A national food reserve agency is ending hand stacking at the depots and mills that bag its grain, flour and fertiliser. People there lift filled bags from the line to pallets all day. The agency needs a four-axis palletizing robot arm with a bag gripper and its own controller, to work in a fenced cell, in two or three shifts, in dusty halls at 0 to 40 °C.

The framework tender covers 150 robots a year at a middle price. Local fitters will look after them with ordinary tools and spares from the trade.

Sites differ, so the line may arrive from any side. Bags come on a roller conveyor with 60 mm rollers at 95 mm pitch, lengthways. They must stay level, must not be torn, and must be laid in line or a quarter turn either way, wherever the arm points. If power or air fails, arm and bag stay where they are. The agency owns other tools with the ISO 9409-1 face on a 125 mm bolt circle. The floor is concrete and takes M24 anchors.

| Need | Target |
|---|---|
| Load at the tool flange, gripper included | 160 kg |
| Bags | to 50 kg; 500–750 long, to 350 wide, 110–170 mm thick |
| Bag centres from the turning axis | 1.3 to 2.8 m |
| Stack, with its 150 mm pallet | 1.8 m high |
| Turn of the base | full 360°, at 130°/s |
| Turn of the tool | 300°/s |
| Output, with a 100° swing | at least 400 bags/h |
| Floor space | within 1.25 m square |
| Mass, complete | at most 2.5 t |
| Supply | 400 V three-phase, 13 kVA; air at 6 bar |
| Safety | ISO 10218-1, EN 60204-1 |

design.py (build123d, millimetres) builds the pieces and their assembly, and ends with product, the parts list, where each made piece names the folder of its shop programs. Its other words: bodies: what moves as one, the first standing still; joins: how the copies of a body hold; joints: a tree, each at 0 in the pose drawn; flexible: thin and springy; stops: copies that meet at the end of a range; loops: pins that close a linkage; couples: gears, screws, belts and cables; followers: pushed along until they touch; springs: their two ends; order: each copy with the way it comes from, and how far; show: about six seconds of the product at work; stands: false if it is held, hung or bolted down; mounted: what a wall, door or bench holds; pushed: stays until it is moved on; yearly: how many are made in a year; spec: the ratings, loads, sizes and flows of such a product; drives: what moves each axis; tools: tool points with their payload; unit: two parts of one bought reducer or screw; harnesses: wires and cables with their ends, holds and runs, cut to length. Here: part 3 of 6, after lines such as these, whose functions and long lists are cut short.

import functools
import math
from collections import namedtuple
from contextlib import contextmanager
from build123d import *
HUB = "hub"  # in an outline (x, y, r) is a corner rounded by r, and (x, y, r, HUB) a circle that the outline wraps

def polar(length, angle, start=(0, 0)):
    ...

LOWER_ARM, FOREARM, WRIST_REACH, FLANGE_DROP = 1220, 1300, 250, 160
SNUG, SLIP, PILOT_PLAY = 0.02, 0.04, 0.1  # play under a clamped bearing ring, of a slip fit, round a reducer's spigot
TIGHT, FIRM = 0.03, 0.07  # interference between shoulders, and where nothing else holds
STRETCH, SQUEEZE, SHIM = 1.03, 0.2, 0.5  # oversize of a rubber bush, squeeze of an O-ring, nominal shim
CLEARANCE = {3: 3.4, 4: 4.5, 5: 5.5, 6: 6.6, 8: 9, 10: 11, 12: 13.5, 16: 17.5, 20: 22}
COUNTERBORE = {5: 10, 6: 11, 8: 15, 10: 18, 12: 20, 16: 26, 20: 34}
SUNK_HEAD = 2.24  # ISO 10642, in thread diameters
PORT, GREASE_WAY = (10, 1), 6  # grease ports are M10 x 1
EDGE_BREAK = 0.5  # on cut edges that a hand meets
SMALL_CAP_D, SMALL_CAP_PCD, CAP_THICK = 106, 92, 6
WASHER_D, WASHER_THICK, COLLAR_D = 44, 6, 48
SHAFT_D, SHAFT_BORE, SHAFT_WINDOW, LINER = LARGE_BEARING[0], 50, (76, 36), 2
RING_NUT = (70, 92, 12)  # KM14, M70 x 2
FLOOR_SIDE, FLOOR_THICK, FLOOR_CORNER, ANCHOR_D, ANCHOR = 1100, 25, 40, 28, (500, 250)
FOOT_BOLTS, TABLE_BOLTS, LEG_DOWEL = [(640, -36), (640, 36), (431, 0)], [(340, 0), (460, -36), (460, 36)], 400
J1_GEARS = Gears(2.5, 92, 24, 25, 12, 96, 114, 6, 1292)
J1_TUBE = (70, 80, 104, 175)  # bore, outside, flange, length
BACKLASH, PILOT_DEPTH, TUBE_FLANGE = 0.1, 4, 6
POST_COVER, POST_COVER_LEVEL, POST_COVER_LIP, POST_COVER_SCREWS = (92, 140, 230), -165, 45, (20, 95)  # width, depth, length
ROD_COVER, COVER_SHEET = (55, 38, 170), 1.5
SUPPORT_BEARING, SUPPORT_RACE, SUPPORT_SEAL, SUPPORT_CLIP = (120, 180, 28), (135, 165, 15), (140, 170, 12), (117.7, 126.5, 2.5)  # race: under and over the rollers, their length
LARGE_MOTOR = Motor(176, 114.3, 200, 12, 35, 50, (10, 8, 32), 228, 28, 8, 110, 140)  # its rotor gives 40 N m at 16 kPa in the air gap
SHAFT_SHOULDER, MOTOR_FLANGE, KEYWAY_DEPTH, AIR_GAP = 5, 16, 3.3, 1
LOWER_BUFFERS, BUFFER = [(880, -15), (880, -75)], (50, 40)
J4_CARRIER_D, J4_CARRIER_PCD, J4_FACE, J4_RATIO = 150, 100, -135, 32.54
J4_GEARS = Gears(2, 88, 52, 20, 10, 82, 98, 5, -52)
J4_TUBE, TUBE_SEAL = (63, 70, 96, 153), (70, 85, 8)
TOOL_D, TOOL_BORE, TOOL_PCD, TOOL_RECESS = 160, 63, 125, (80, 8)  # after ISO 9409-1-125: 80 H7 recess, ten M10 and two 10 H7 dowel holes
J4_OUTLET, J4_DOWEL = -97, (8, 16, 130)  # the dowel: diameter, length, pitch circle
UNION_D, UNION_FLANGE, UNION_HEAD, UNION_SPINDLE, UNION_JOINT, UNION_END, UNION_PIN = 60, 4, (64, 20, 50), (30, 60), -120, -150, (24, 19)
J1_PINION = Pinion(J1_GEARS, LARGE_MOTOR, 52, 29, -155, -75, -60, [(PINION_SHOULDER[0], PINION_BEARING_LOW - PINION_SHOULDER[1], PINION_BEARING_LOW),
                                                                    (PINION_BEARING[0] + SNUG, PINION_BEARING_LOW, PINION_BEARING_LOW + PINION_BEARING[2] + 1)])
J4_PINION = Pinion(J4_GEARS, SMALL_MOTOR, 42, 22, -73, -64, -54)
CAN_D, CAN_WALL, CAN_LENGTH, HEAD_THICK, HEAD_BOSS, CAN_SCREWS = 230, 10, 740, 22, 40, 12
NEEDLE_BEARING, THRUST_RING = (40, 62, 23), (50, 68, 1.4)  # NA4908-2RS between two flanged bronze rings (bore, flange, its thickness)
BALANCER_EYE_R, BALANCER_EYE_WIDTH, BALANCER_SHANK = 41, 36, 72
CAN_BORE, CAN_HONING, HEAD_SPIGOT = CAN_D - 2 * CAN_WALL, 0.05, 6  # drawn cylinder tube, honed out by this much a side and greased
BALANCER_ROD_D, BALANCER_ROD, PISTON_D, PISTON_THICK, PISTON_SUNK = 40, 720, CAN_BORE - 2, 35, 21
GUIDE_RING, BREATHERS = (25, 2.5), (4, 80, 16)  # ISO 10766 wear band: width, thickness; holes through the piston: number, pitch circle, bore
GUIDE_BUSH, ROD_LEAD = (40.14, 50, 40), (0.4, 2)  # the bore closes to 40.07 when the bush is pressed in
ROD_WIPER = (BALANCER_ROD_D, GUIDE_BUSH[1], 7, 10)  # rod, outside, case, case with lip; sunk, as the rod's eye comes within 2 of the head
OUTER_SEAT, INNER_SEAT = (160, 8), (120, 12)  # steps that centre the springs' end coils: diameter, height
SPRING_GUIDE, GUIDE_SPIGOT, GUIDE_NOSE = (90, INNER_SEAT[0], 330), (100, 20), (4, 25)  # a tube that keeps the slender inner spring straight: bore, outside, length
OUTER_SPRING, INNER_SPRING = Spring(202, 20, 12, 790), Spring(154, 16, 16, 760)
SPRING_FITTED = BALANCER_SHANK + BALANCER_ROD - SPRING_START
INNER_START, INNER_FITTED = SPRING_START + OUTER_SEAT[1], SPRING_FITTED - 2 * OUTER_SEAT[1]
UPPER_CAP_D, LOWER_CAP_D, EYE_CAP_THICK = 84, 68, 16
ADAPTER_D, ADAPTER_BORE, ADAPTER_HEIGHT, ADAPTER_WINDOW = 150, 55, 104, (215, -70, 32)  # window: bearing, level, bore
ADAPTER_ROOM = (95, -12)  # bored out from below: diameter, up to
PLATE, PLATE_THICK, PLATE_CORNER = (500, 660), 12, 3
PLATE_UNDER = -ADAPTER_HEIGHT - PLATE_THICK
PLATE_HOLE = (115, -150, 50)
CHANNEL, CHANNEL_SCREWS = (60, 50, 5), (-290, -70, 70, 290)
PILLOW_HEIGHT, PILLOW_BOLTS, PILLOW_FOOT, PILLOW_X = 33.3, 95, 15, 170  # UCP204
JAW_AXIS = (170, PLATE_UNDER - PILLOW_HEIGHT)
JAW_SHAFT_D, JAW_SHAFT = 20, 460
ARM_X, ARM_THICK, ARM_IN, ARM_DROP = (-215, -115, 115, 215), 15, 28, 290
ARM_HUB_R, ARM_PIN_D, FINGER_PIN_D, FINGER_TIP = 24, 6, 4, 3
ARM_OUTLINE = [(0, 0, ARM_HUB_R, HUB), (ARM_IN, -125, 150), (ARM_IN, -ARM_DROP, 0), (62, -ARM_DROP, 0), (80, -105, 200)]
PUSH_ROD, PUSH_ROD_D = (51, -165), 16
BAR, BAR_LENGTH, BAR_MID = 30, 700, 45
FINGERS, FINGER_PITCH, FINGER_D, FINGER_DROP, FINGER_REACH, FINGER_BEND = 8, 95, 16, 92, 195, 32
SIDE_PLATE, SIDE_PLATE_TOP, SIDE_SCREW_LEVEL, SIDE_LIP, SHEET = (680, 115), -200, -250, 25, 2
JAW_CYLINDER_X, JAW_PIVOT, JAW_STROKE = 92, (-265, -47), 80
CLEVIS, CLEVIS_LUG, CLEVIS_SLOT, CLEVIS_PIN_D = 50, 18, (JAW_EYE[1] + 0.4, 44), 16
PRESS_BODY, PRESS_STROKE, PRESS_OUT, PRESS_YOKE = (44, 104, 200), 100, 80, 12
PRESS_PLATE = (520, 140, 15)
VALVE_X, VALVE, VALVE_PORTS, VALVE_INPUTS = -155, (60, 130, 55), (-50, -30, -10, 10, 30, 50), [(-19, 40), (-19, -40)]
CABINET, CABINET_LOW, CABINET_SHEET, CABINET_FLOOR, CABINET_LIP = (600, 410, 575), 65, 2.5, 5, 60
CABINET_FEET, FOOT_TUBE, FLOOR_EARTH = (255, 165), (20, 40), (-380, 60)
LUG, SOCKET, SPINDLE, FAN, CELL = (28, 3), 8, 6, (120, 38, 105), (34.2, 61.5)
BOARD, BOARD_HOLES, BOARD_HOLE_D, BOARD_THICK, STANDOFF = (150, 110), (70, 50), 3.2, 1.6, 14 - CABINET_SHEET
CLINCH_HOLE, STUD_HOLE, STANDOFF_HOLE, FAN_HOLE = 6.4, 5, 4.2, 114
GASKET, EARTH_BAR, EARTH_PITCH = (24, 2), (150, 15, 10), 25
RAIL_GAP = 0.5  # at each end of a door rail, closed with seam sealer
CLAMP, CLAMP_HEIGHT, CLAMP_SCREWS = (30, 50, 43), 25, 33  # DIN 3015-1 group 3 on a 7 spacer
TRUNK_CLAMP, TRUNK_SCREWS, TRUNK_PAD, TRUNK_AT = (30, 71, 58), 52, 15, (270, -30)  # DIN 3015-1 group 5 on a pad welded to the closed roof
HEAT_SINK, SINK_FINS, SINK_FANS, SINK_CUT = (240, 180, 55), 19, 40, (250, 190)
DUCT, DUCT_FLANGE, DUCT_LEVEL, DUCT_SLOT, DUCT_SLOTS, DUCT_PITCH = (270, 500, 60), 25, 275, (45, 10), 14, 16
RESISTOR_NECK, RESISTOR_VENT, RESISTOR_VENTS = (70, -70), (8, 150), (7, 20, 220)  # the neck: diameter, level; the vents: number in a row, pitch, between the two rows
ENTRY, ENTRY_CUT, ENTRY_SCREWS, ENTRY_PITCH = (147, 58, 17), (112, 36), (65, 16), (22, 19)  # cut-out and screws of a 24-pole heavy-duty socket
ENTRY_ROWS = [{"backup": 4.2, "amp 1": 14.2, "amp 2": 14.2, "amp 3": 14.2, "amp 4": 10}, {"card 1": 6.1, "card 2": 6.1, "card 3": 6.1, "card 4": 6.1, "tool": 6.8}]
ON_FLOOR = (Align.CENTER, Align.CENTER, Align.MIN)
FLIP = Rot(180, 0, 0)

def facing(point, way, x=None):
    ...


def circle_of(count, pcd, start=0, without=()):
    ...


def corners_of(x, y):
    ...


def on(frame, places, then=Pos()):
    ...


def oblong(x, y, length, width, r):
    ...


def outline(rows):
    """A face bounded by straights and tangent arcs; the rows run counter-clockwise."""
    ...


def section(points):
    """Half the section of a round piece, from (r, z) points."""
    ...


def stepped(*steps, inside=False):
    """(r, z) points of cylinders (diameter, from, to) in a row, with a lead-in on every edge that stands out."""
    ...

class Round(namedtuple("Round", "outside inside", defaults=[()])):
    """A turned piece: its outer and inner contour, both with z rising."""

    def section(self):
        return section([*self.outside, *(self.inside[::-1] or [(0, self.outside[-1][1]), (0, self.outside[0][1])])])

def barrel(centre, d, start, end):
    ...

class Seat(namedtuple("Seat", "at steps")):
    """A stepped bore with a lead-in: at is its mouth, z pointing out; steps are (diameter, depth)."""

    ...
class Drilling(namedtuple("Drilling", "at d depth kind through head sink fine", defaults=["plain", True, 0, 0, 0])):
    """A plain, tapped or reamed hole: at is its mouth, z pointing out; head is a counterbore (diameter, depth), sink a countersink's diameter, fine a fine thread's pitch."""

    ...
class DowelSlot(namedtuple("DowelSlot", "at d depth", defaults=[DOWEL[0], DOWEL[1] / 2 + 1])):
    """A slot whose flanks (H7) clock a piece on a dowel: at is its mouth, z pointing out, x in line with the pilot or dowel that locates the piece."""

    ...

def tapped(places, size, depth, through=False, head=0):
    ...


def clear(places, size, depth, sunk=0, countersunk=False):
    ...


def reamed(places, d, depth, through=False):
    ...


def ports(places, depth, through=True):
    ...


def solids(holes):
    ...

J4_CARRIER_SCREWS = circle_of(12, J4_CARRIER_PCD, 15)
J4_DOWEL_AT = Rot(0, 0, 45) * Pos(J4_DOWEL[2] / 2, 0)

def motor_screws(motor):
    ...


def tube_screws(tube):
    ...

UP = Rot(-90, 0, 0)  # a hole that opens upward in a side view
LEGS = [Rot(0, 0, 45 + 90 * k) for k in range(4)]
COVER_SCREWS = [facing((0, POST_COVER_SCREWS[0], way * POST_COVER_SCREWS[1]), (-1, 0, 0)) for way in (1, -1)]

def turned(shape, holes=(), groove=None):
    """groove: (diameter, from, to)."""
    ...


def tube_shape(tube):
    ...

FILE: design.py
def tube_holes(tube):
    return clear(on(Pos(0, 0, TUBE_FLANGE), tube_screws(tube)), 5, TUBE_FLANGE)


def make_turret_tube():
    return turned(tube_shape(J1_TUBE), tube_holes(J1_TUBE))


def make_wrist_tube():
    return turned(tube_shape(J4_TUBE), tube_holes(J4_TUBE))


def tooth_gaps(module, teeth):
    """The ring that a hob takes from a blank: 20 degree involute teeth, one of them on +x."""
    pitch, base = module * teeth / 2, module * teeth / 2 * math.cos(math.radians(20))
    root, tip = pitch - 1.25 * module, pitch + module

    def flank(r, k, way):
        pressure = math.acos(min(base / r, 1))
        half = (math.pi * module / 2 - BACKLASH) / (2 * pitch) + math.tan(math.radians(20)) - math.radians(20) - math.tan(pressure) + pressure
        return polar(r, 360 * k / teeth + way * math.degrees(half))

    levels = (max(root, base), pitch, tip + 0.2)
    with BuildSketch() as gaps:
        Circle(tip + module)
        with BuildLine():
            for k in range(teeth):
                for way in (-1, 1):
                    ThreePointArc(*[flank(r, k, way) for r in levels])
                    if base > root:
                        Line(flank(root, k, way), flank(base, k, way))
                Line(flank(levels[2], k, -1), flank(levels[2], k, 1))
                Line(flank(root, k, 1), flank(root, k + 1, -1))
        make_face(mode=Mode.SUBTRACT)
    return gaps.sketch


def wheel_shape(gears):
    tip = gears.module * (gears.wheel + 2)
    return Round([(tip / 2, 0), (tip / 2, gears.face)], stepped((gears.bore, 0, gears.web), (tip - 16 * gears.module, gears.web, gears.face), inside=True))


def wheel_holes(gears):
    return clear(on(Pos(0, 0, gears.web), circle_of(6, gears.pcd)), gears.screw, gears.web)


def centre_gear(gears):
    with BuildPart() as gear:
        revolve(wheel_shape(gears).section(), Axis.Z)
        extrude(tooth_gaps(gears.module, gears.wheel), gears.face, mode=Mode.SUBTRACT)
        add(solids(wheel_holes(gears)), mode=Mode.SUBTRACT)
    return gear.part


def pinion_shape(p):
    tip = p.gears.module * (p.gears.pinion + 2)
    stem = stepped((p.hub, p.end, -SHAFT_SHOULDER))[2:]
    if p.journal:
        (d, low, _), (_, _, high) = p.journal
        stem = [(p.hub / 2, low), (d / 2, low), *stepped(*p.journal, (p.hub, high, -SHAFT_SHOULDER))[2:]]
    return Round([(tip / 2, p.end), (tip / 2, p.end + p.face), (p.hub / 2, p.end + p.face), *stem],
                 [(COUNTERBORE[p.motor.end_screw] / 2, p.end), (COUNTERBORE[p.motor.end_screw] / 2, p.seat), (CLEARANCE[p.motor.end_screw] / 2, p.seat),
                  (CLEARANCE[p.motor.end_screw] / 2, p.floor), (p.motor.shaft / 2, p.floor), *stepped((p.motor.shaft, p.floor, -SHAFT_SHOULDER), inside=True)[2:]])


def keyway(motor):
    return Solid.make_box(motor.shaft / 2 + KEYWAY_DEPTH, motor.key[0], motor.shaft_length - SHAFT_SHOULDER, Plane((0, -motor.key[0] / 2, -motor.shaft_length)))


def pinion(p):
    with BuildPart() as gear:
        revolve(pinion_shape(p).section(), Axis.Z)
        extrude(Pos(0, 0, p.end) * tooth_gaps(p.gears.module, p.gears.pinion), p.face, mode=Mode.SUBTRACT)
        add(keyway(p.motor), mode=Mode.SUBTRACT)
    return gear.part


def make_turret_gear():
    return centre_gear(J1_GEARS)


def make_wrist_gear():
    return centre_gear(J4_GEARS)


def make_turret_pinion():
    return pinion(J1_PINION)


def make_wrist_pinion():
    return pinion(J4_PINION)


TOOL_THICK = FLANGE_DROP + J4_FACE
TOOL_FLANGE = Round(stepped((TOOL_D, 0, TOOL_THICK + PILOT_DEPTH)),
                    stepped((TOOL_RECESS[0], 0, TOOL_RECESS[1]), (TOOL_BORE, TOOL_RECESS[1], TOOL_THICK), (J4_CARRIER_D + SLIP, TOOL_THICK, TOOL_THICK + PILOT_DEPTH), inside=True))
UNION_PIN_HOLE = Drilling(facing((TOOL_D / 2, 0, UNION_PIN[1]), (1, 0, 0)), ARM_PIN_D, (TOOL_D - TOOL_BORE) / 2 + 1)
TOOL_DOWELS, ADAPTER_SCREWS = circle_of(2, TOOL_PCD), [place for start in (60, 90, 120) for place in circle_of(2, TOOL_PCD, start)]
TOOL_HOLES = [*tapped(on(FLIP, circle_of(12, TOOL_PCD, without=[0, 6])), 10, 16), *reamed(on(Pos(), TOOL_DOWELS, FLIP), 10, 8),
              *clear(on(Pos(), J4_CARRIER_SCREWS, FLIP), 8, TOOL_THICK, sunk=9), UNION_PIN_HOLE]
J4_DOWEL_SLOT = DowelSlot(Pos(0, 0, TOOL_THICK) * J4_DOWEL_AT, J4_DOWEL[0], J4_DOWEL[1] / 2 + 1)


def make_tool_flange():
    return turned(TOOL_FLANGE, [*TOOL_HOLES, J4_DOWEL_SLOT])


# ======== Balancer
CAN_RING = circle_of(CAN_SCREWS, CAN_D - CAN_WALL)
CAN_HOLES = tapped([*on(FLIP, CAN_RING), *on(Pos(0, 0, CAN_LENGTH), CAN_RING)], 5, 12)
HEAD_STEPS = [(CAN_BORE - PILOT_PLAY, -HEAD_SPIGOT, 0), (CAN_D, 0, HEAD_THICK)]
GUIDE_FOOT = -HEAD_SPIGOT - OUTER_SEAT[1]
HEAD_END, BUSH_FLOOR = GUIDE_FOOT - GUIDE_SPIGOT[1], HEAD_THICK - ROD_WIPER[3] - GUIDE_BUSH[2]
ROD_HEAD = Round(stepped((GUIDE_SPIGOT[0] - PILOT_PLAY, HEAD_END, GUIDE_FOOT), (OUTER_SEAT[0], GUIDE_FOOT, -HEAD_SPIGOT), *HEAD_STEPS),
                 stepped((BALANCER_ROD_D + 4, HEAD_END, BUSH_FLOOR), (GUIDE_BUSH[1], BUSH_FLOOR, HEAD_THICK), inside=True))
GUIDE_AT = Pos(0, 0, GUIDE_FOOT) * FLIP
GUIDE_SHAPE = Round([(SPRING_GUIDE[1] / 2, 0), (SPRING_GUIDE[1] / 2, SPRING_GUIDE[2] - GUIDE_NOSE[1]), (SPRING_GUIDE[1] / 2 - GUIDE_NOSE[0], SPRING_GUIDE[2])],
                    [*stepped((GUIDE_SPIGOT[0], 0, GUIDE_SPIGOT[1]), inside=True)[:2], *[(d / 2, GUIDE_SPIGOT[1] + 1) for d in (GUIDE_SPIGOT[0], SPRING_GUIDE[0])], (SPRING_GUIDE[0] / 2, SPRING_GUIDE[2])])
GUIDE_SCREWS, GUIDE_WALL = on(Pos(0, 0, GUIDE_SPIGOT[1] / 2), circle_of(4, SPRING_GUIDE[1], 45), Rot(0, 90, 0)), (SPRING_GUIDE[1] - GUIDE_SPIGOT[0]) / 2
GUIDE_HOLES = clear(GUIDE_SCREWS, 5, GUIDE_WALL + 1, countersunk=True)
HEAD_GREASE = Pos(*polar(CAN_BORE / 2 - 12, 180 / CAN_SCREWS), HEAD_THICK)
EYE_HEAD = Round(stepped(*HEAD_STEPS, (COLLAR_D, HEAD_THICK, HEAD_THICK + HEAD_BOSS)))
HEAD_HOLES = clear(on(Pos(0, 0, HEAD_THICK), CAN_RING), 5, HEAD_THICK)
CAN_VENT = Pos(0, BREATHERS[1] / 2, HEAD_THICK)
ROD_HEAD_HOLES = [*HEAD_HOLES, *ports([CAN_VENT], 10, False), Drilling(CAN_VENT, GREASE_WAY + 2, HEAD_THICK - HEAD_END)]
GUIDE_THREADS = tapped(on(GUIDE_AT, GUIDE_SCREWS, Pos(0, 0, -GUIDE_WALL)), 5, 12)
EYE_HEAD_HOLES = [*HEAD_HOLES, *tapped([Pos(0, 0, HEAD_THICK + HEAD_BOSS)], 20, 30), *tapped([HEAD_GREASE], 6, 8), Drilling(HEAD_GREASE, 5, HEAD_THICK + HEAD_SPIGOT)]
PISTON_END = -OUTER_SEAT[1] - INNER_SEAT[1]
PISTON = Round(stepped((INNER_SEAT[0], PISTON_END, -OUTER_SEAT[1]), (OUTER_SEAT[0], -OUTER_SEAT[1], 0), (PISTON_D, 0, PISTON_THICK)),
               stepped((BALANCER_ROD_D + SLIP, PISTON_END, 0), (CLEARANCE[20], 0, PISTON_THICK - PISTON_SUNK), (COUNTERBORE[20], PISTON_THICK - PISTON_SUNK, PISTON_THICK), inside=True))
RING_GROOVE = (CAN_BORE - PILOT_PLAY - 2 * GUIDE_RING[1], (PISTON_THICK - GUIDE_RING[0]) / 2, (PISTON_THICK + GUIDE_RING[0]) / 2 + 0.1)
PISTON_HOLES = [Drilling(at, BREATHERS[2], PISTON_THICK - PISTON_END) for at in on(Pos(0, 0, PISTON_END), circle_of(*BREATHERS[:2]), FLIP)]
BALANCER_ROD_HOLES = tapped([FLIP, Pos(0, 0, BALANCER_ROD)], 20, 40)
BALANCER_EYE = [(0, 0, BALANCER_EYE_R, HUB), (BALANCER_SHANK, -COLLAR_D / 2, 2), (BALANCER_SHANK, COLLAR_D / 2, 2)]
BALANCER_EYE_SEAT = Seat(Pos(0, 0, BALANCER_EYE_WIDTH / 2), [(NEEDLE_BEARING[1] - SNUG, BALANCER_EYE_WIDTH + 1)])
RING_SPIGOT = (BALANCER_EYE_WIDTH - NEEDLE_BEARING[2]) / 2
THRUST_RING_SHAPE = Round([*stepped((NEEDLE_BEARING[1] + TIGHT, -RING_SPIGOT, 0))[:2], ((NEEDLE_BEARING[1] + TIGHT) / 2, 0), (THRUST_RING[1] / 2, 0), (THRUST_RING[1] / 2, THRUST_RING[2])],
                          stepped((THRUST_RING[0], -RING_SPIGOT, THRUST_RING[2]), inside=True))
ROD_SHAPE = Round([(BALANCER_ROD_D / 2 - ROD_LEAD[0], 0), (BALANCER_ROD_D / 2, ROD_LEAD[1]), (BALANCER_ROD_D / 2, BALANCER_ROD)])
BALANCER_EYE_HOLES = tapped([facing((BALANCER_SHANK, 0, 0), (1, 0, 0))], 20, 22)


def eye_cap_shape(d):
    bore, sink = CLEARANCE[10] / 2, SUNK_HEAD * 10 / 2
    return Round(stepped((COLLAR_D, 0, EYE_CAP_THICK / 2), (d, EYE_CAP_THICK / 2, EYE_CAP_THICK)), [(bore, 0), (bore, EYE_CAP_THICK + bore - sink), (sink, EYE_CAP_THICK)])


def round_tube(d, wall, length, holes):
    with BuildPart() as tube:
        with BuildSketch():
            Circle(d / 2)
            Circle(d / 2 - wall, mode=Mode.SUBTRACT)
        extrude(amount=length)
        add(solids(holes), mode=Mode.SUBTRACT)
    return tube.part


def make_balancer_can():
    return round_tube(CAN_D, CAN_WALL - CAN_HONING, CAN_LENGTH, CAN_HOLES)


def round_bar(d, start, end, holes):
    with BuildPart() as bar:
        with BuildSketch(Plane.XY.offset(start)):
            Circle(d / 2)
        extrude(amount=end - start)
        if holes:
            add(solids(holes), mode=Mode.SUBTRACT)
    return bar.part


def make_balancer_rod():
    return turned(ROD_SHAPE, BALANCER_ROD_HOLES)


def make_thrust_ring():
    return turned(THRUST_RING_SHAPE)


def make_rod_head():
    return turned(ROD_HEAD, ROD_HEAD_HOLES + GUIDE_THREADS)


def make_eye_head():
    return turned(EYE_HEAD, EYE_HEAD_HOLES)


def make_piston():
    return turned(PISTON, PISTON_HOLES, RING_GROOVE)


def make_spring_guide():
    return turned(GUIDE_SHAPE, GUIDE_HOLES)


def coil(spring, fitted):
    return ring(spring.outside - 2 * spring.wire, spring.outside, fitted)


def make_balancer_spring():
    return coil(OUTER_SPRING, SPRING_FITTED)


def make_inner_spring():
    return coil(INNER_SPRING, INNER_FITTED)


def make_balancer_eye():
    with BuildPart() as eye:
        extrude(outline(BALANCER_EYE), BALANCER_EYE_WIDTH / 2, both=True)
        add(solids([BALANCER_EYE_SEAT, *BALANCER_EYE_HOLES]), mode=Mode.SUBTRACT)
    return eye.part


def make_upper_eye_cap():
    return turned(eye_cap_shape(UPPER_CAP_D))


def make_lower_eye_cap():
    return turned(eye_cap_shape(LOWER_CAP_D))


# ======== Sheet metal
def folded(line, thick):
    """The section of a sheet bent along its middle line, with an inside radius of one thickness."""
    points, sides = [Vector(p) for p in line], {-1: [], 1: []}
    ways = [(b - a).normalized() for a, b in zip(points, points[1:])]
    for point, before, after in zip(points, [ways[0], *ways], [*ways, ways[-1]]):
        mitre, turn = Vector(0, 0, 1).cross(before + after) / (1 + before.dot(after)), before.cross(after).Z
        for way, rows in sides.items():
            corner = point + mitre * way * thick / 2
            rows.append((corner.X, corner.Y, 0 if abs(turn) < 1e-6 else thick if way * turn > 0 else 2 * thick))
    return outline(sides[-1] + sides[1][::-1])

def flat_plate(size, thick, corner, holes, slots=(), broken=()):
    """broken: the levels of the faces on which the edges of rim and slots are broken."""
    with BuildPart() as plate:
        with BuildSketch():
            RectangleRounded(*size, corner)
            for x, y, length, width, angle in slots:
                with Locations((x, y)):
                    SlotOverall(length, width, rotation=angle, mode=Mode.SUBTRACT)
        extrude(amount=thick)
        for level in broken:
            chamfer(plate.edges().filter_by_position(Axis.Z, level - 0.01, level + 0.01), EDGE_BREAK)
        add(solids(holes), mode=Mode.SUBTRACT)
    return plate.part


class CutOut(namedtuple("CutOut", "at size depth")):
    """An oblong opening in a sheet: at is its middle, z pointing out."""
    CORNER = 2

    def solid(self):
        return self.at * Solid.extrude(outline(oblong(0, 0, *self.size, self.CORNER)), (0, 0, -self.depth))


def bent_plate(line, thick, start, end, holes):
    with BuildPart() as plate:
        extrude(Pos(0, 0, start) * folded(line, thick), end - start)
        add(solids(holes), mode=Mode.SUBTRACT)
    return plate.part


FLOOR_HOLES = [*[Drilling(at, ANCHOR_D, FLOOR_THICK) for at in on(Pos(0, 0, FLOOR_THICK), corners_of(*ANCHOR) + corners_of(*ANCHOR[::-1]))],
               *tapped([leg * Pos(x, y, FLOOR_THICK) for leg in LEGS for x, y in FOOT_BOLTS], 20, FLOOR_THICK, through=True),
               *tapped(on(Pos(0, 0, FLOOR_THICK), corners_of(*CABINET_FEET)), 10, FLOOR_THICK, through=True), *tapped([Pos(*FLOOR_EARTH, FLOOR_THICK)], 5, 12)]


def make_floor_plate():
    return flat_plate((FLOOR_SIDE, FLOOR_SIDE), FLOOR_THICK, FLOOR_CORNER, FLOOR_HOLES, broken=[FLOOR_THICK])


POST_COVER_LINE = [(-CABINET_SHEET / 2, 0), (-CABINET_SHEET / 2, POST_COVER[1]), POST_COVER[:2], (POST_COVER[0], POST_COVER[1] - POST_COVER_LIP)]
POST_COVER_HOLES = clear(on(Pos(), COVER_SCREWS, Pos(0, 0, CABINET_SHEET)), 6, CABINET_SHEET)
ROD_COVER_LINE = [(way * ROD_COVER[0] / 2, y) for way in (-1, 1) for y in (COVER_SHEET / 2, -ROD_COVER[1])[::way]]
ROD_COVER_HOLES = clear([Pos(way * CLAMP_SCREWS / 2, COVER_SHEET) * UP for way in (1, -1)], 6, COVER_SHEET)


def make_post_cover():
    return bent_plate(POST_COVER_LINE, CABINET_SHEET, -POST_COVER[2] / 2, POST_COVER[2] / 2, POST_COVER_HOLES)


def make_rod_cover():
    return bent_plate(ROD_COVER_LINE, COVER_SHEET, -CLAMP[0] / 2, ROD_COVER[2] - CLAMP[0] / 2, ROD_COVER_HOLES)


# ======== Controller cabinet: z = 0 under its floor
class Unit(namedtuple("Unit", "at size lugs sockets")):
    """A boxed unit on a wall: size is (width, height, depth), lugs the x of its screw pairs, sockets {name: (place of the mouth, plug)}."""

    def screws(self):
        return [Pos(x, way * (self.size[1] / 2 + LUG[0] / 2)) for x in self.lugs for way in (1, -1)]


def back_wall(x, z):
    return facing((x, CABINET[1] / 2 - CABINET_SHEET, z), (0, -1, 0), (1, 0, 0))


def side_wall(y, z):
    return facing((CABINET_SHEET - CABINET[0] / 2, y, z), (1, 0, 0), (0, 1, 0))


def entry_wall(y, z):
    return facing((CABINET[0] / 2, y, z), (1, 0, 0), (0, 1, 0))


def behind_wall(x, z):
    return facing((x, CABINET[1] / 2, z), (0, 1, 0), (-1, 0, 0))


def unit(at, size, lugs, front=(), top=(), bottom=(), back=()):
    sockets = {name: (Pos(x, y, size[2] + SOCKET), plug) for name, x, y, plug in front}
    sockets |= {name: (Pos(x, size[1] / 2 + SOCKET, z) * UP, plug) for name, x, z, plug in top}
    sockets |= {name: (Pos(x, -size[1] / 2 - SOCKET, z) * UP * FLIP, plug) for name, x, z, plug in bottom}
    sockets |= {name: (Pos(x, y, -2 * SOCKET) * FLIP, plug) for name, x, y, plug in back}
    return Unit(at, size, lugs, sockets)


AMPLIFIER = unit(back_wall(-90, 185), (280, 220, 175), (-110, 110),
                 front=[("power", 110, -50, "M23 4"), ("control", 110, 80, "Micro-Fit 2x6"), ("24 V", 110, 40, "Micro-Fit 2x1"), ("brakes", 110, 5, "Micro-Fit 2x1"),
                        ("cell", 60, 30, "Micro-Fit 2x6"), ("network", 60, -25, "RJ45"), ("earth", 60, -80, "ferrule"),
                        ("resistor", 15, 55, "M17 4"), ("resistor fan", 60, 85, "Micro-Fit 2x2"), ("overheat", 15, 5, "Micro-Fit 2x1")],
                 top=[*[(f"motor {k + 1}", 40 * k - 60, 85, "M23 6") for k in range(4)], *[(f"encoder {k + 1}", 30 * k - 60, 135, "M12 8") for k in range(4)],
                      ("tool", 60, 135, "Micro-Fit 2x5"), ("battery", 90, 135, "Micro-Fit 2x1")])
TRANSFORMER = unit(Pos(160, 30, CABINET_FLOOR), (150, 200, 170), (-55, 55), front=[("out", 40, -70, "M23 4"), ("aux", -40, -70, "pluggable 5.08 3"), ("overheat", -55, -35, "Micro-Fit 2x1")],
                   bottom=[("in", -40, 110, "M23 4"), ("earth", -25, 50, "ferrule")])
CONTACTORS = unit(back_wall(215, 340), (100, 100, 100), (0,), front=[("in", 25, -25, "M23 4"), ("out", -25, -25, "M23 4"), ("coils", 33, 30, "Micro-Fit 2x3"),
                                                                    ("brakes in", -33, 30, "Micro-Fit 2x1"), ("brakes out", 0, 30, "Micro-Fit 2x1")])
SUPPLY = unit(back_wall(115, 340), (70, 120, 100), (0,), front=[("in", 0, -35, "pluggable 5.08 3"), ("out", -15, 40, "Micro-Fit 2x1"), ("brakes", 15, 40, "Micro-Fit 2x1"), ("logic", -15, 5, "Micro-Fit 2x1")])
MAIN_SWITCH = unit(side_wall(-120, 300), (80, 110, 70), (0,), front=[("in", 0, -30, "M23 4"), ("out", 0, 30, "M23 4")])
RESISTOR = unit(behind_wall(185, 285), (170, 440, 60), (-60, 60), back=[("power", 16, RESISTOR_NECK[1], "M17 4"), ("fan", -16, RESISTOR_NECK[1], "Micro-Fit 2x2")])
AIR_VALVE = unit(entry_wall(140, 250), (50, 70, 55), (0,), top=[("out", 0, 28, "fitting")], bottom=[("in", 0, 28, "fitting")])
ENTRY_AT, DUCT_AT = entry_wall(TRUNK_AT[1], 425), behind_wall(AMPLIFIER.at.position.X, DUCT_LEVEL)
INSERTS = {end: (Pos((k - 2) * ENTRY_PITCH[0], (n - 0.5) * ENTRY_PITCH[1]), d) for n, row in enumerate(ENTRY_ROWS) for k, (end, d) in enumerate(row.items())}
DUCT_SCREWS = corners_of((DUCT[0] + DUCT_FLANGE) / 2 + 1, DUCT[1] / 2 - 30)
OUTER_NUTS = [on(ENTRY_AT, corners_of(*ENTRY_SCREWS)), on(DUCT_AT, DUCT_SCREWS), *[on(u.at, u.screws()) for u in (RESISTOR, AIR_VALVE)]]
BOARD_AT, FAN_AT, STOP_AT = back_wall(170, 500), side_wall(90, 450), side_wall(-120, 540)
MAINS_AT = side_wall(-120, 90)
# The teach pendant and the operator's box stand outside the fence and plug in here, as do the fence switch, the network and the cell's signals.
PANEL_SOCKETS = {"Fence socket": (side_wall(-35, 500), 22), "Pendant socket": (side_wall(-160, 460), 25), "Operator socket": (side_wall(-95, 450), 25),
                 "Network socket": (side_wall(-55, 150), 22), "Cell socket": (side_wall(-45, 215), 22)}
EARTH_BAR_AT, FRAME_EARTH_AT = Pos(-80, -50, CABINET_FLOOR), side_wall(60, 60)
EARTH_SCREWS = [Pos((k - 2.5) * EARTH_PITCH, 0) for k in range(6)]  # the outer two hold the bar on bare metal
DOOR_STUD = Pos(20, -130)
FAN_SCREWS = corners_of(FAN[2] / 2, FAN[2] / 2)
ROOF_LEVEL = CABINET[2] - CABINET_SHEET
FRONT = facing((0, -CABINET[1] / 2, CABINET[2] / 2), (0, -1, 0), (1, 0, 0))
DOOR_AT = FRONT * Pos(0, 0, GASKET[1])
DOOR = (CABINET[0] - CABINET_LIP - 4, CABINET[2] - 4)  # it comes straight out between two legs
DOOR_SCREWS = [Pos(way * (DOOR[0] / 2 - 14), level * DOOR[1] * 0.42) for way in (1, -1) for level in (-1, 0, 1)]
DOOR_VENTS = [Pos(-165, way * 110, CABINET_SHEET) for way in (1, -1)]
DOOR_HOLES = [*clear(on(Pos(0, 0, CABINET_SHEET), DOOR_SCREWS), 5, CABINET_SHEET), Drilling(DOOR_STUD * Pos(0, 0, CABINET_SHEET), STUD_HOLE, CABINET_SHEET),
              *[hole for at in DOOR_VENTS for hole in (Drilling(at, FAN_HOLE, CABINET_SHEET), *clear(on(at, FAN_SCREWS), 4, CABINET_SHEET))]]
DOOR_RAIL = (CABINET[0] - CABINET_SHEET - 2 * (CABINET_LIP + RAIL_GAP), GASKET[0])  # between the lips, behind the gasket
WALL_X, WALL_Y = (CABINET[0] - CABINET_SHEET) / 2, (CABINET[1] - CABINET_SHEET) / 2
SHELL_LINE = [(WALL_X - CABINET_LIP, -WALL_Y), (WALL_X, -WALL_Y), (WALL_X, WALL_Y), (-WALL_X, WALL_Y), (-WALL_X, -WALL_Y), (CABINET_LIP - WALL_X, -WALL_Y)]
WALL_UNITS = {"Servo controller": AMPLIFIER, "Contactors": CONTACTORS, "Power supply": SUPPLY, "Main switch": MAIN_SWITCH}
SHELL_HOLES = [Drilling(at, d, CABINET_SHEET) for d, places in (
    (STUD_HOLE, [FRAME_EARTH_AT, *[p for u in WALL_UNITS.values() for p in on(u.at, u.screws())]]), (CLINCH_HOLE, on(FRONT, DOOR_SCREWS)), (STANDOFF_HOLE, on(BOARD_AT, corners_of(*BOARD_HOLES))),
    (CLEARANCE[4], on(FAN_AT, FAN_SCREWS)), (FAN_HOLE, [FAN_AT]), (10, [MAIN_SWITCH.at]), (22.3, [STOP_AT]), (25.3, [MAINS_AT]),
    *[(CLINCH_HOLE, places) for places in OUTER_NUTS], (RESISTOR_NECK[0] + 2, [RESISTOR.at * Pos(0, RESISTOR_NECK[1])]),
    *[(d + 0.3, [at]) for at, d in PANEL_SOCKETS.values()]) for at in places]
SHELL_CUTS = [CutOut(AMPLIFIER.at, SINK_CUT, CABINET_SHEET), CutOut(ENTRY_AT, ENTRY_CUT, CABINET_SHEET)]
CABINET_FLOOR_HOLES = [*clear(on(Pos(0, 0, CABINET_FLOOR), corners_of(*CABINET_FEET)), 10, CABINET_FLOOR), *tapped([*on(TRANSFORMER.at, TRANSFORMER.screws()), *on(EARTH_BAR_AT, EARTH_SCREWS[::5])], 5, CABINET_FLOOR, through=True)]
TRUNK_HOLES = [Pos(0, way * TRUNK_SCREWS / 2) for way in (-1, 1)]
PAD_HOLES = tapped(on(Pos(0, 0, TRUNK_PAD), TRUNK_HOLES), 6, TRUNK_PAD, through=True)
DUCT_TOP = DUCT[2] - COVER_SHEET / 2
DUCT_ACROSS = [(way * x, z) for way in (-1, 1) for x, z in ((DUCT[0] / 2, DUCT_TOP), (DUCT[0] / 2, COVER_SHEET / 2), (DUCT[0] / 2 + DUCT_FLANGE, COVER_SHEET / 2))[::way]]
DUCT_ALONG = [(way * DUCT[1] / 2, z) for way in (-1, 1) for z in (DUCT_TOP, 1)[::way]]
DUCT_FLAT = [size - 3 * COVER_SHEET for size in DUCT[:2]]
DUCT_VENTS = [((k - (DUCT_SLOTS - 1) / 2) * DUCT_PITCH, way * (DUCT[1] / 2 - 0.8 * DUCT_SLOT[0])) for way in (1, -1) for k in range(DUCT_SLOTS)]
DUCT_HOLES = clear(on(Pos(0, 0, COVER_SHEET), DUCT_SCREWS), 5, COVER_SHEET)


def make_cabinet_shell():
    return bent_plate(SHELL_LINE, CABINET_SHEET, CABINET_FLOOR, ROOF_LEVEL, SHELL_HOLES + SHELL_CUTS)


def make_cabinet_floor():
    return flat_plate(CABINET[:2], CABINET_FLOOR, 2 * CABINET_SHEET, CABINET_FLOOR_HOLES)


def make_cabinet_roof():
    with BuildPart() as roof:
        with BuildSketch():
            RectangleRounded(*CABINET[:2], 2 * CABINET_SHEET)
        extrude(amount=CABINET_SHEET)
    return roof.part


def make_clamp_pad():
    with BuildPart() as block:
        Box(*TRUNK_CLAMP[:2], TRUNK_PAD, align=ON_FLOOR)
        add(solids(PAD_HOLES), mode=Mode.SUBTRACT)
    return block.part


def make_air_duct():
    """A pan over the heat sink: air comes in by the lower slots and leaves by the upper ones."""
    with BuildPart() as duct:
        extrude(Plane.XZ * folded(DUCT_ACROSS, COVER_SHEET), DUCT_FLAT[1] / 2 - COVER_SHEET, both=True)
        extrude(Plane.YZ * folded(DUCT_ALONG, COVER_SHEET), DUCT_FLAT[0] / 2 - COVER_SHEET, both=True)
        with BuildSketch(Plane.XY.offset(DUCT[2])), Locations(DUCT_VENTS):
            SlotOverall(*DUCT_SLOT, rotation=90)
        extrude(amount=-COVER_SHEET, mode=Mode.SUBTRACT)
        add(solids(DUCT_HOLES), mode=Mode.SUBTRACT)
    return duct.part


def make_cabinet_door():
    return flat_plate(DOOR, CABINET_SHEET, 2 * CABINET_SHEET, DOOR_HOLES)


def make_door_rail():
    with BuildPart() as rail:
        Box(*DOOR_RAIL, CABINET_SHEET, align=ON_FLOOR)
    return rail.part


def make_cabinet_foot():
    return ring(*FOOT_TUBE, CABINET_LOW - FLOOR_THICK)


def make_stop_board():
    with BuildPart() as board:
        with BuildSketch():
            Rectangle(*BOARD)
            with Locations(corners_of(*BOARD_HOLES)):
                Circle(BOARD_HOLE_D / 2, mode=Mode.SUBTRACT)
        extrude(amount=BOARD_THICK)
    return board.part


# ======== Gripper; a jaw's pieces are drawn with x outward, y up and z along its shaft
ADAPTER = Round(stepped((ADAPTER_D, -ADAPTER_HEIGHT, 0), (TOOL_RECESS[0] - SLIP, 0, 6)),
                stepped((ADAPTER_ROOM[0], -ADAPTER_HEIGHT, ADAPTER_ROOM[1]), (ADAPTER_BORE, ADAPTER_ROOM[1], 6), inside=True))
ADAPTER_PORT = Rot(0, 0, ADAPTER_WINDOW[0]) * facing((ADAPTER_D / 2, 0, ADAPTER_WINDOW[1]), (1, 0, 0))
PLATE_DOWELS = circle_of(2, TOOL_PCD, 150)
ADAPTER_DOWELS, ADAPTER_DOWEL_SLOT = reamed(on(Pos(0, 0, -ADAPTER_HEIGHT), PLATE_DOWELS, FLIP), 10, 10), DowelSlot(TOOL_DOWELS[0], 10, 10)
ADAPTER_HOLES = [*clear(ADAPTER_SCREWS, 10, ADAPTER_HEIGHT), *ADAPTER_DOWELS, Drilling(ADAPTER_PORT, ADAPTER_WINDOW[2], ADAPTER_D / 2 - 20)]
VALVE_BLOCK = unit(Pos(VALVE_X, 0, -ADAPTER_HEIGHT), VALVE, (0,), bottom=[("air", -16, 40, "fitting"), ("signal", 16, 16, "M12 12")])
AIR_ELBOW_D = 20
AIR_ELBOW = VALVE_BLOCK.sockets["air"][0] * Pos(0, 0, AIR_ELBOW_D / 2)
JAWS = [Rot(0, 0, angle) * Pos(0, *JAW_AXIS) * Plane.YZ.location for angle in (0, 180)]
PILLOW_SCREWS = [Pos(way * PILLOW_BOLTS / 2, PILLOW_HEIGHT, x) * UP for x in (-PILLOW_X, PILLOW_X) for way in (1, -1)]
CLEVIS_AT, CLEVIS_TOP = Pos(*JAW_PIVOT, JAW_CYLINDER_X), PILLOW_HEIGHT - JAW_PIVOT[1]
CLEVIS_SCREWS = on(Pos(0, CLEVIS_TOP) * UP, corners_of(CLEVIS / 2 - 10, CLEVIS / 2 - 10))
CLEVIS_LOCK = tapped([Pos(0, -CLEVIS_LUG, (CLEVIS + CLEVIS_SLOT[0]) / 4) * UP * FLIP], 6, CLEVIS_LUG - CLEVIS_PIN_D / 2 + 1, through=True)
CLEVIS_HOLES = [*tapped(CLEVIS_SCREWS, 8, 18), Drilling(Pos(0, 0, CLEVIS / 2), CLEVIS_PIN_D, CLEVIS, "ream"), *CLEVIS_LOCK]
CHANNELS = [Rot(0, 0, angle) * Pos(PLATE[0] / 2 - CHANNEL[1], 0, -ADAPTER_HEIGHT) for angle in (0, 180)]
CHANNEL_HOLES = clear([Pos(CHANNEL[1] / 2 + 6, y) * FLIP for y in CHANNEL_SCREWS], 6, CHANNEL[2])
PRESS_SCREWS = corners_of(PRESS_BODY[0] / 2 - 8, PRESS_BODY[1] / 2 - 12)
PLATE_AT, THROUGH_PLATE = Pos(0, 0, PLATE_UNDER), Pos(0, 0, PLATE_THICK)
PLATE_SLOTS = [(VALVE_X + VALVE_INPUTS[0][0] / 2, 0, VALVE[1], 38, 90)]
PLATE_HOLES = [*clear(on(THROUGH_PLATE, ADAPTER_SCREWS), 10, PLATE_THICK), *clear(on(THROUGH_PLATE, PRESS_SCREWS), 6, PLATE_THICK, countersunk=True),
               *clear([p for jaw in JAWS for p in on(PLATE_AT.inverse() * jaw, PILLOW_SCREWS, THROUGH_PLATE)], 10, PLATE_THICK),
               *clear([p for jaw in JAWS for p in on(PLATE_AT.inverse() * jaw * CLEVIS_AT, CLEVIS_SCREWS, THROUGH_PLATE)], 8, PLATE_THICK),
               *clear([PLATE_AT.inverse() * at * hole.at * FLIP for at in CHANNELS for hole in CHANNEL_HOLES], 6, PLATE_THICK),
               *tapped(on(PLATE_AT.inverse() * VALVE_BLOCK.at, VALVE_BLOCK.screws()), 5, PLATE_THICK, through=True),
               Drilling(Pos(*PLATE_HOLE[:2], PLATE_THICK), PLATE_HOLE[2], PLATE_THICK)]
PLATE_DOWEL_HOLE, PLATE_DOWEL_SLOT = Drilling(THROUGH_PLATE * PLATE_DOWELS[0], 10, PLATE_THICK, "ream"), DowelSlot(THROUGH_PLATE * PLATE_DOWELS[1], 10, PLATE_THICK)
INWARD = Rot(0, -90, 0)
FINGER_X = [(k - (FINGERS - 1) / 2) * FINGER_PITCH for k in range(FINGERS)]
JAW_SHAFT_HOLES = [Drilling(Pos(-JAW_SHAFT_D / 2, 0, x) * INWARD, ARM_PIN_D, JAW_SHAFT_D) for x in ARM_X]
ARM_HOLES = [Drilling(Pos(0, 0, ARM_THICK / 2), JAW_SHAFT_D, ARM_THICK, "ream"), Drilling(Pos(*PUSH_ROD, ARM_THICK / 2), PUSH_ROD_D, ARM_THICK, "ream"),
             Drilling(Pos(ARM_IN, PUSH_ROD[1]) * INWARD, ARM_PIN_D, 2 * ARM_HUB_R),
             Drilling(Pos(-ARM_HUB_R, 0) * INWARD, ARM_PIN_D, 2 * ARM_HUB_R + 6), *tapped([Pos(BAR_MID, -ARM_DROP) * UP * FLIP], 8, 20), *tapped([Pos(ARM_IN, SIDE_SCREW_LEVEL) * INWARD], 5, 12)]
PUSH_ROD_HALF = ARM_X[2] + ARM_THICK
PUSH_ROD_HOLES = [Drilling(Pos(-PUSH_ROD_D / 2, 0, x) * INWARD, ARM_PIN_D, PUSH_ROD_D) for x in ARM_X[1:3]]
BAR_HOLES = [*[Drilling(Pos(0, BAR / 2, x) * UP, FINGER_D, BAR, "ream") for x in FINGER_X], *[Drilling(Pos(-BAR / 2, 0, x) * INWARD, FINGER_PIN_D, BAR) for x in FINGER_X],
             *clear([Pos(0, BAR / 2, x) * UP for x in ARM_X], 8, BAR)]
SIDE_LINE = [(ARM_IN - SHEET / 2, SIDE_PLATE_TOP - SIDE_PLATE[1]), (ARM_IN - SHEET / 2, SIDE_PLATE_TOP), polar(SIDE_LIP, 120, (ARM_IN - SHEET / 2, SIDE_PLATE_TOP))]
SIDE_HOLES = clear([Pos(ARM_IN - SHEET, SIDE_SCREW_LEVEL, x) * INWARD for x in ARM_X], 5, SHEET)
PRESS_LINE = [(-PRESS_PLATE[1] / 2, PRESS_PLATE[2]), (-PRESS_PLATE[1] / 2, -SHEET / 2), (PRESS_PLATE[1] / 2, -SHEET / 2), (PRESS_PLATE[1] / 2, PRESS_PLATE[2])]
PRESS_HOLES = clear(on(Plane.YZ.location.inverse() * Pos(0, 0, -SHEET), PRESS_SCREWS, FLIP), 5, SHEET)


def make_adapter():
    return turned(ADAPTER, [*ADAPTER_HOLES, ADAPTER_DOWEL_SLOT])


def make_gripper_plate():
    return flat_plate(PLATE, PLATE_THICK, PLATE_CORNER, [*PLATE_HOLES, PLATE_DOWEL_HOLE, PLATE_DOWEL_SLOT], PLATE_SLOTS, broken=[0, PLATE_THICK])


def make_channel():
    height, width, wall = CHANNEL
    with BuildPart() as channel:
        with BuildSketch(Plane.XZ):
            Rectangle(width, height, align=Align.MIN)
            with Locations((wall, wall)):
                Rectangle(width, height - 2 * wall, align=Align.MIN, mode=Mode.SUBTRACT)
        extrude(amount=PLATE[1] / 2, both=True)
        add(solids(CHANNEL_HOLES), mode=Mode.SUBTRACT)
    return channel.part


def make_jaw_shaft():
    return round_bar(JAW_SHAFT_D, -JAW_SHAFT / 2, JAW_SHAFT / 2, JAW_SHAFT_HOLES)


def make_push_rod():
    return round_bar(PUSH_ROD_D, -PUSH_ROD_HALF, PUSH_ROD_HALF, PUSH_ROD_HOLES)


def make_swing_arm():
    with BuildPart() as arm:
        extrude(outline(ARM_OUTLINE), ARM_THICK / 2, both=True)
        chamfer(arm.faces().filter_by(Axis.Z).edges(), EDGE_BREAK)
        add(solids(ARM_HOLES), mode=Mode.SUBTRACT)
    return arm.part


def make_finger_bar():
    with BuildPart() as bar:
        Box(BAR, BAR, BAR_LENGTH)
        add(solids(BAR_HOLES), mode=Mode.SUBTRACT)
    return bar.part


def make_finger():
    with BuildPart() as finger:
        with BuildLine() as path:
            FilletPolyline((0, 0), (0, -FINGER_DROP), (-FINGER_REACH, -FINGER_DROP), radius=FINGER_BEND)
        with BuildSketch(Plane.XZ):
            Circle(FINGER_D / 2)
        sweep(path=path.wire())
        chamfer(finger.faces().filter_by(GeomType.PLANE).edges(), FINGER_TIP)
        add(Drilling(Pos(-FINGER_D / 2, -BAR / 2) * INWARD, FINGER_PIN_D, FINGER_D).solid(), mode=Mode.SUBTRACT)
    return finger.part


def make_side_plate():
    return bent_plate(SIDE_LINE, SHEET, -SIDE_PLATE[0] / 2, SIDE_PLATE[0] / 2, SIDE_HOLES)


def make_press_plate():
    return bent_plate(PRESS_LINE, SHEET, -PRESS_PLATE[0] / 2, PRESS_PLATE[0] / 2, PRESS_HOLES)


def make_clevis():
    with BuildPart() as clevis:
        with Locations(Pos(0, -CLEVIS_LUG) * UP):
            Box(CLEVIS, CLEVIS, CLEVIS_TOP + CLEVIS_LUG, align=ON_FLOOR)
            Box(CLEVIS, *CLEVIS_SLOT, align=ON_FLOOR, mode=Mode.SUBTRACT)
        add(solids(CLEVIS_HOLES), mode=Mode.SUBTRACT)
    return clevis.part


# ======== Bought: standard parts
SCREW_HEADS = {3: (5.5, 2.5), 4: (7, 3), 5: (8.5, 4), 6: (10, 5), 8: (13, 6), 10: (16, 8), 12: (18, 10), 16: (24, 14), 20: (30, 17)}  # diameter, key
LOCK_NUTS = {4: (7, 3.2, 5), 5: (8, 4.7, 6.2), 6: (10, 5.2, 7), 10: (16, 8.4, 11.4)}  # across flats, hexagon, in all


def hexagon(across, start, end):
    return Solid.extrude(Face(Wire.make_polygon([(*polar(across / math.sqrt(3), 60 * k), start) for k in range(6)])), (0, 0, end - start))


def ring(bore, outside, length, start=0):
    return revolved([(bore / 2, start), (outside / 2, start), (outside / 2, start + length), (bore / 2, start + length)])


def revolved(points, plus=(), less=()):
    with BuildPart() as part:
        revolve(section(points), Axis.Z)
        if plus:
            add(plus)
        if less:
            add(less, mode=Mode.SUBTRACT)
    return part.part


def shank(d, length):
    return [(0, -length), (d / 2 - 0.6, -length), (d / 2, 0.6 - length)]


def socket_screw(d, length):
    head, key = SCREW_HEADS[d]
    return revolved([*shank(d, length), (d / 2, 0), (head / 2, 0), (head / 2, 0.9 * d), (0.44 * head, d), (0, d)], less=[hexagon(key, 0.45 * d, d)])


def sunk_screw(d, length):
    return revolved([*shank(d, length), (d / 2, -0.62 * d), (SUNK_HEAD * d / 2, 0), (0, 0)], less=[hexagon(round(0.6 * d), -0.45 * d, 0)])


def button_screw(d, length):
    return revolved([*shank(d, length), (d / 2, 0), (0.95 * d, 0), (0.95 * d, 0.08 * d), (0.86 * d, 0.22 * d), (0.38 * d, 0.55 * d), (0, 0.55 * d)], less=[hexagon(round(0.6 * d), 0.1 * d, d)])


def set_screw(d, length):
    return revolved([*shank(d, length), (d / 2, 0), (0, 0)], less=[hexagon(d / 2, -0.4 * d, 0)])


def nut(d, across, height):
    with BuildPart() as part:
        add(hexagon(across, 0, height))
        add(barrel((0, 0), d, 0, height), mode=Mode.SUBTRACT)
    return part.part


def lock_nut(d):
    across, height, total = LOCK_NUTS[d]
    return revolved([(d / 2, height), (0.47 * across, height), (0.4 * across, total), (d / 2, total)], plus=[nut(d, across, height)])


def make_clinch_nut():
    return revolved([(2.5, -0.9), (CLINCH_HOLE / 2, -0.9), (CLINCH_HOLE / 2, 0), (4.35, 0), (4.35, 2), (2.5, 2)])


def bearing_cup(size):
    bore, outside, _, _, width = size
    return revolved([(outside / 2 - 0.16 * (outside - bore), 0), (outside / 2, 0), (outside / 2, width), (outside / 2 - 0.06 * (outside - bore), width)])


def bearing_cone(size):
    bore, outside, total, width, cup = size
    small, large, rib = outside / 2 - 0.16 * (outside - bore) - 0.03, outside / 2 - 0.06 * (outside - bore) - 0.03, bore / 2 + 0.17 * (outside - bore)
    low = total - width
    return revolved([(bore / 2, low), (rib, low), (rib, low + 1), (small + (large - small) * (low + 1) / cup, low + 1), (large, cup), (rib + 3, cup + 2), (rib + 3, total), (bore / 2, total)])


def raceway(size, balls, play=0):
    """Where a bearing's rings part; a row of balls is drawn as a rib on the inner ring."""
    r, mid = (0.3 * size[0] + 0.7 * size[1]) / 2 - play, size[2] / 2
    return [(r, 0), *[(r, mid - 4), (r + 2, mid - 2), (r + 2, mid + 2), (r, mid + 4)] * balls, (r, size[2])]


def outer_ring(size, balls=False):
    return revolved([*raceway(size, balls), (size[1] / 2, size[2]), (size[1] / 2, 0)])


def inner_ring(size, balls=False):
    return revolved([*raceway(size, balls, 0.03), (size[0] / 2, size[2]), (size[0] / 2, 0)])


def make_roller_ring():
    """The rollers are drawn as a rib in the outer ring."""
    (under, over, length), (_, outside, width) = SUPPORT_RACE, SUPPORT_BEARING
    return revolved([(over / 2, 0), (outside / 2, 0), (outside / 2, width), (over / 2, width)], plus=[ring(under + 0.02, over, length, (width - length) / 2)])


def split_ring(bore, outside, width, gap):
    with BuildPart() as part:
        add(ring(bore, outside, width))
        Box(outside, gap, width, align=(Align.MIN, Align.CENTER, Align.MIN), mode=Mode.SUBTRACT)
    return part.part


def lip_seal(size, squeeze=0.4):
    """Lip and rubber rim are drawn as they are before shaft and seat squeeze them."""
    r, rim, width = size[0] / 2, size[1] / 2 + 0.1, size[2]
    return revolved([(r + 1, 0), (rim, 0), (rim, width), (rim - 2, width), (rim - 2, 2), (r + 3, 2), (r + 2.5, width - 1), (r - squeeze, width - 1), (r - squeeze, width - 2.5)])


def make_rod_wiper():
    """Drawn, like the seals, as it is before rod and seat squeeze it."""
    r, rim, case, lip = ROD_WIPER[0] / 2, ROD_WIPER[1] / 2 + 0.1, *ROD_WIPER[2:]
    return revolved([(r + 1.5, 0), (rim, 0), (rim, case), (r + 3, case), (r + 1, lip), (r - 0.4, lip), (r - 0.4, lip - 1.5), (r + 1.5, case - 1)])


def make_vent_filter():
    return revolved([*shank(PORT[0], 8), (PORT[0] / 2, 8), (0, 8)], plus=[hexagon(14, 0, 5)], less=[barrel((0, 0), 5, -8, 4)])


def o_ring(motor):
    with BuildPart() as part:
        Torus(motor.pilot / 2 + 4, 1)
    return part.part


def gland(thread, bore):
    return revolved([(bore / 2, -14), (thread / 2, -14), (thread / 2, 0), (thread / 2 + 1, 6), (thread / 2 + 1, 18), (bore / 2 + 2, 24), (bore / 2, 24)],
                    plus=[nut(bore, thread + 5, 6)])


def make_cable_bush():
    r, seat = SHAFT_BORE / 2 - 3, STRETCH * SHAFT_BORE / 2
    return revolved([(r, -CAP_THICK), (seat, -CAP_THICK), (seat, 0), (seat + 4, 0), (seat + 4, 2), (r + 3, 2), (r, -1)])


def make_window_liner():
    with BuildPart() as liner:
        with BuildSketch(Plane.YZ):
            SlotOverall(SHAFT_WINDOW[0] + SQUEEZE, SHAFT_WINDOW[1] + SQUEEZE, rotation=90)
            SlotOverall(SHAFT_WINDOW[0] - 2 * LINER, SHAFT_WINDOW[1] - 2 * LINER, rotation=90, mode=Mode.SUBTRACT)
        extrude(amount=SHAFT_D)
        add(ring(SHAFT_BORE - LINER, SHAFT_D - 0.5, 2 * SHAFT_WINDOW[0], -SHAFT_WINDOW[0]), mode=Mode.INTERSECT)
    return liner.part


def grease_nipple(d, length):
    return revolved([(1, -length), (d / 2, -length), (d / 2, 0), (2.5, 7), (2.5, 9), (3.25, 11), (2, 14), (1, 14)], plus=[nut(2, d + 1, 4)])


def make_drain_plug():
    return revolved([*shank(PORT[0], 8), (PORT[0] / 2, 0), (0, 0)], less=[hexagon(5, -4, 0)])


def make_buffer():
    return revolved([(0, 3), (BUFFER[0] / 2, 3), (BUFFER[0] / 2, BUFFER[1] - 5), (BUFFER[0] / 2 - 4, BUFFER[1]), (0, BUFFER[1])])


def make_buffer_stud():
    return revolved([*shank(10, 10), (5, 0), (BUFFER[0] / 2, 0), (BUFFER[0] / 2, 3), (0, 3)])


def make_ring_nut():
    with BuildPart() as part:
        add(ring(*RING_NUT))
        with PolarLocations(RING_NUT[1] / 2, 4):
            Box(7, 8, RING_NUT[2], align=ON_FLOOR, mode=Mode.SUBTRACT)
    return part.part


def cable_clamp(size, level, bore, screws):
    with BuildPart() as part:
        Box(*size, align=ON_FLOOR)
        fillet(part.edges().filter_by(Axis.Z), 5)
        with Locations((0, 0, level)):
            Cylinder(bore / 2, size[0], rotation=(0, 90, 0), mode=Mode.SUBTRACT)
        add(solids(clear(on(Pos(0, 0, size[2]), screws), 6, size[2])), mode=Mode.SUBTRACT)
    return part.part


# ======== Bought: servo motors, z = 0 at the flange, the shaft toward -z
def motor_sockets(motor):
    """Power and encoder socket; on the large motor they face the flange."""
    y = -motor.side / 2 - 20
    if motor is LARGE_MOTOR:
        return [Pos(x, y, motor.body - 70) * FLIP for x in (-16, 17)]
    return [facing((40, y, motor.body - z), (1, 0, 0)) for z in (22, 48)]


def octagon(motor, level):
    return Face(Wire.make_polygon([(*polar((motor.side / 2 - 2) / math.cos(math.pi / 8), 22.5 + 45 * k), level) for k in range(8)]))


def motor_case(motor):
    with BuildPart() as case:
        extrude(outline(oblong(0, 0, motor.side, motor.side, 14)), MOTOR_FLANGE)
        extrude(octagon(motor, MOTOR_FLANGE), motor.body - MOTOR_FLANGE)
        add(barrel((0, 0), motor.pilot, -3, 0))
        with Locations((0, -motor.side / 2 - 17, motor.body - 34)):
            Box(64, 42, 56)
        add([at * barrel((0, 0), motor.side / 7, -8, 0) for at in motor_sockets(motor)])
        add([barrel((0, 0), motor.side - 16, MOTOR_FLANGE + 8, motor.body - 10), barrel((0, 0), motor.shaft + 5.1, -3, motor.body), ring(motor.pilot + 5.2, motor.pilot + 10.8, 1.6),
             *solids(clear(on(Pos(0, 0, MOTOR_FLANGE), motor_screws(motor)), motor.screw, MOTOR_FLANGE))], mode=Mode.SUBTRACT)
    return case.part


def motor_stator(motor):
    return ring(motor.rotor + 2 * AIR_GAP, motor.side - 16, motor.stack, MOTOR_FLANGE + 16)


def motor_brake(motor):
    return ring(motor.shaft + 6, motor.side - 30, 0.16 * motor.body, 0.84 * motor.body - 10)


def motor_encoder(motor):
    return revolved([(8, motor.body), (motor.side / 4, motor.body), (motor.side / 4, motor.body + 16), (0, motor.body + 16), (0, motor.body + 12), (8, motor.body + 12)])


def motor_key(motor):
    width, height, length = motor.key
    with BuildPart() as key:
        with BuildSketch(Plane.YZ.offset(motor.shaft / 2 + 3 - height)):
            with Locations((0, -(motor.shaft_length + SHAFT_SHOULDER) / 2)):
                SlotOverall(length, width, rotation=90)
        extrude(amount=height)
    return key.part
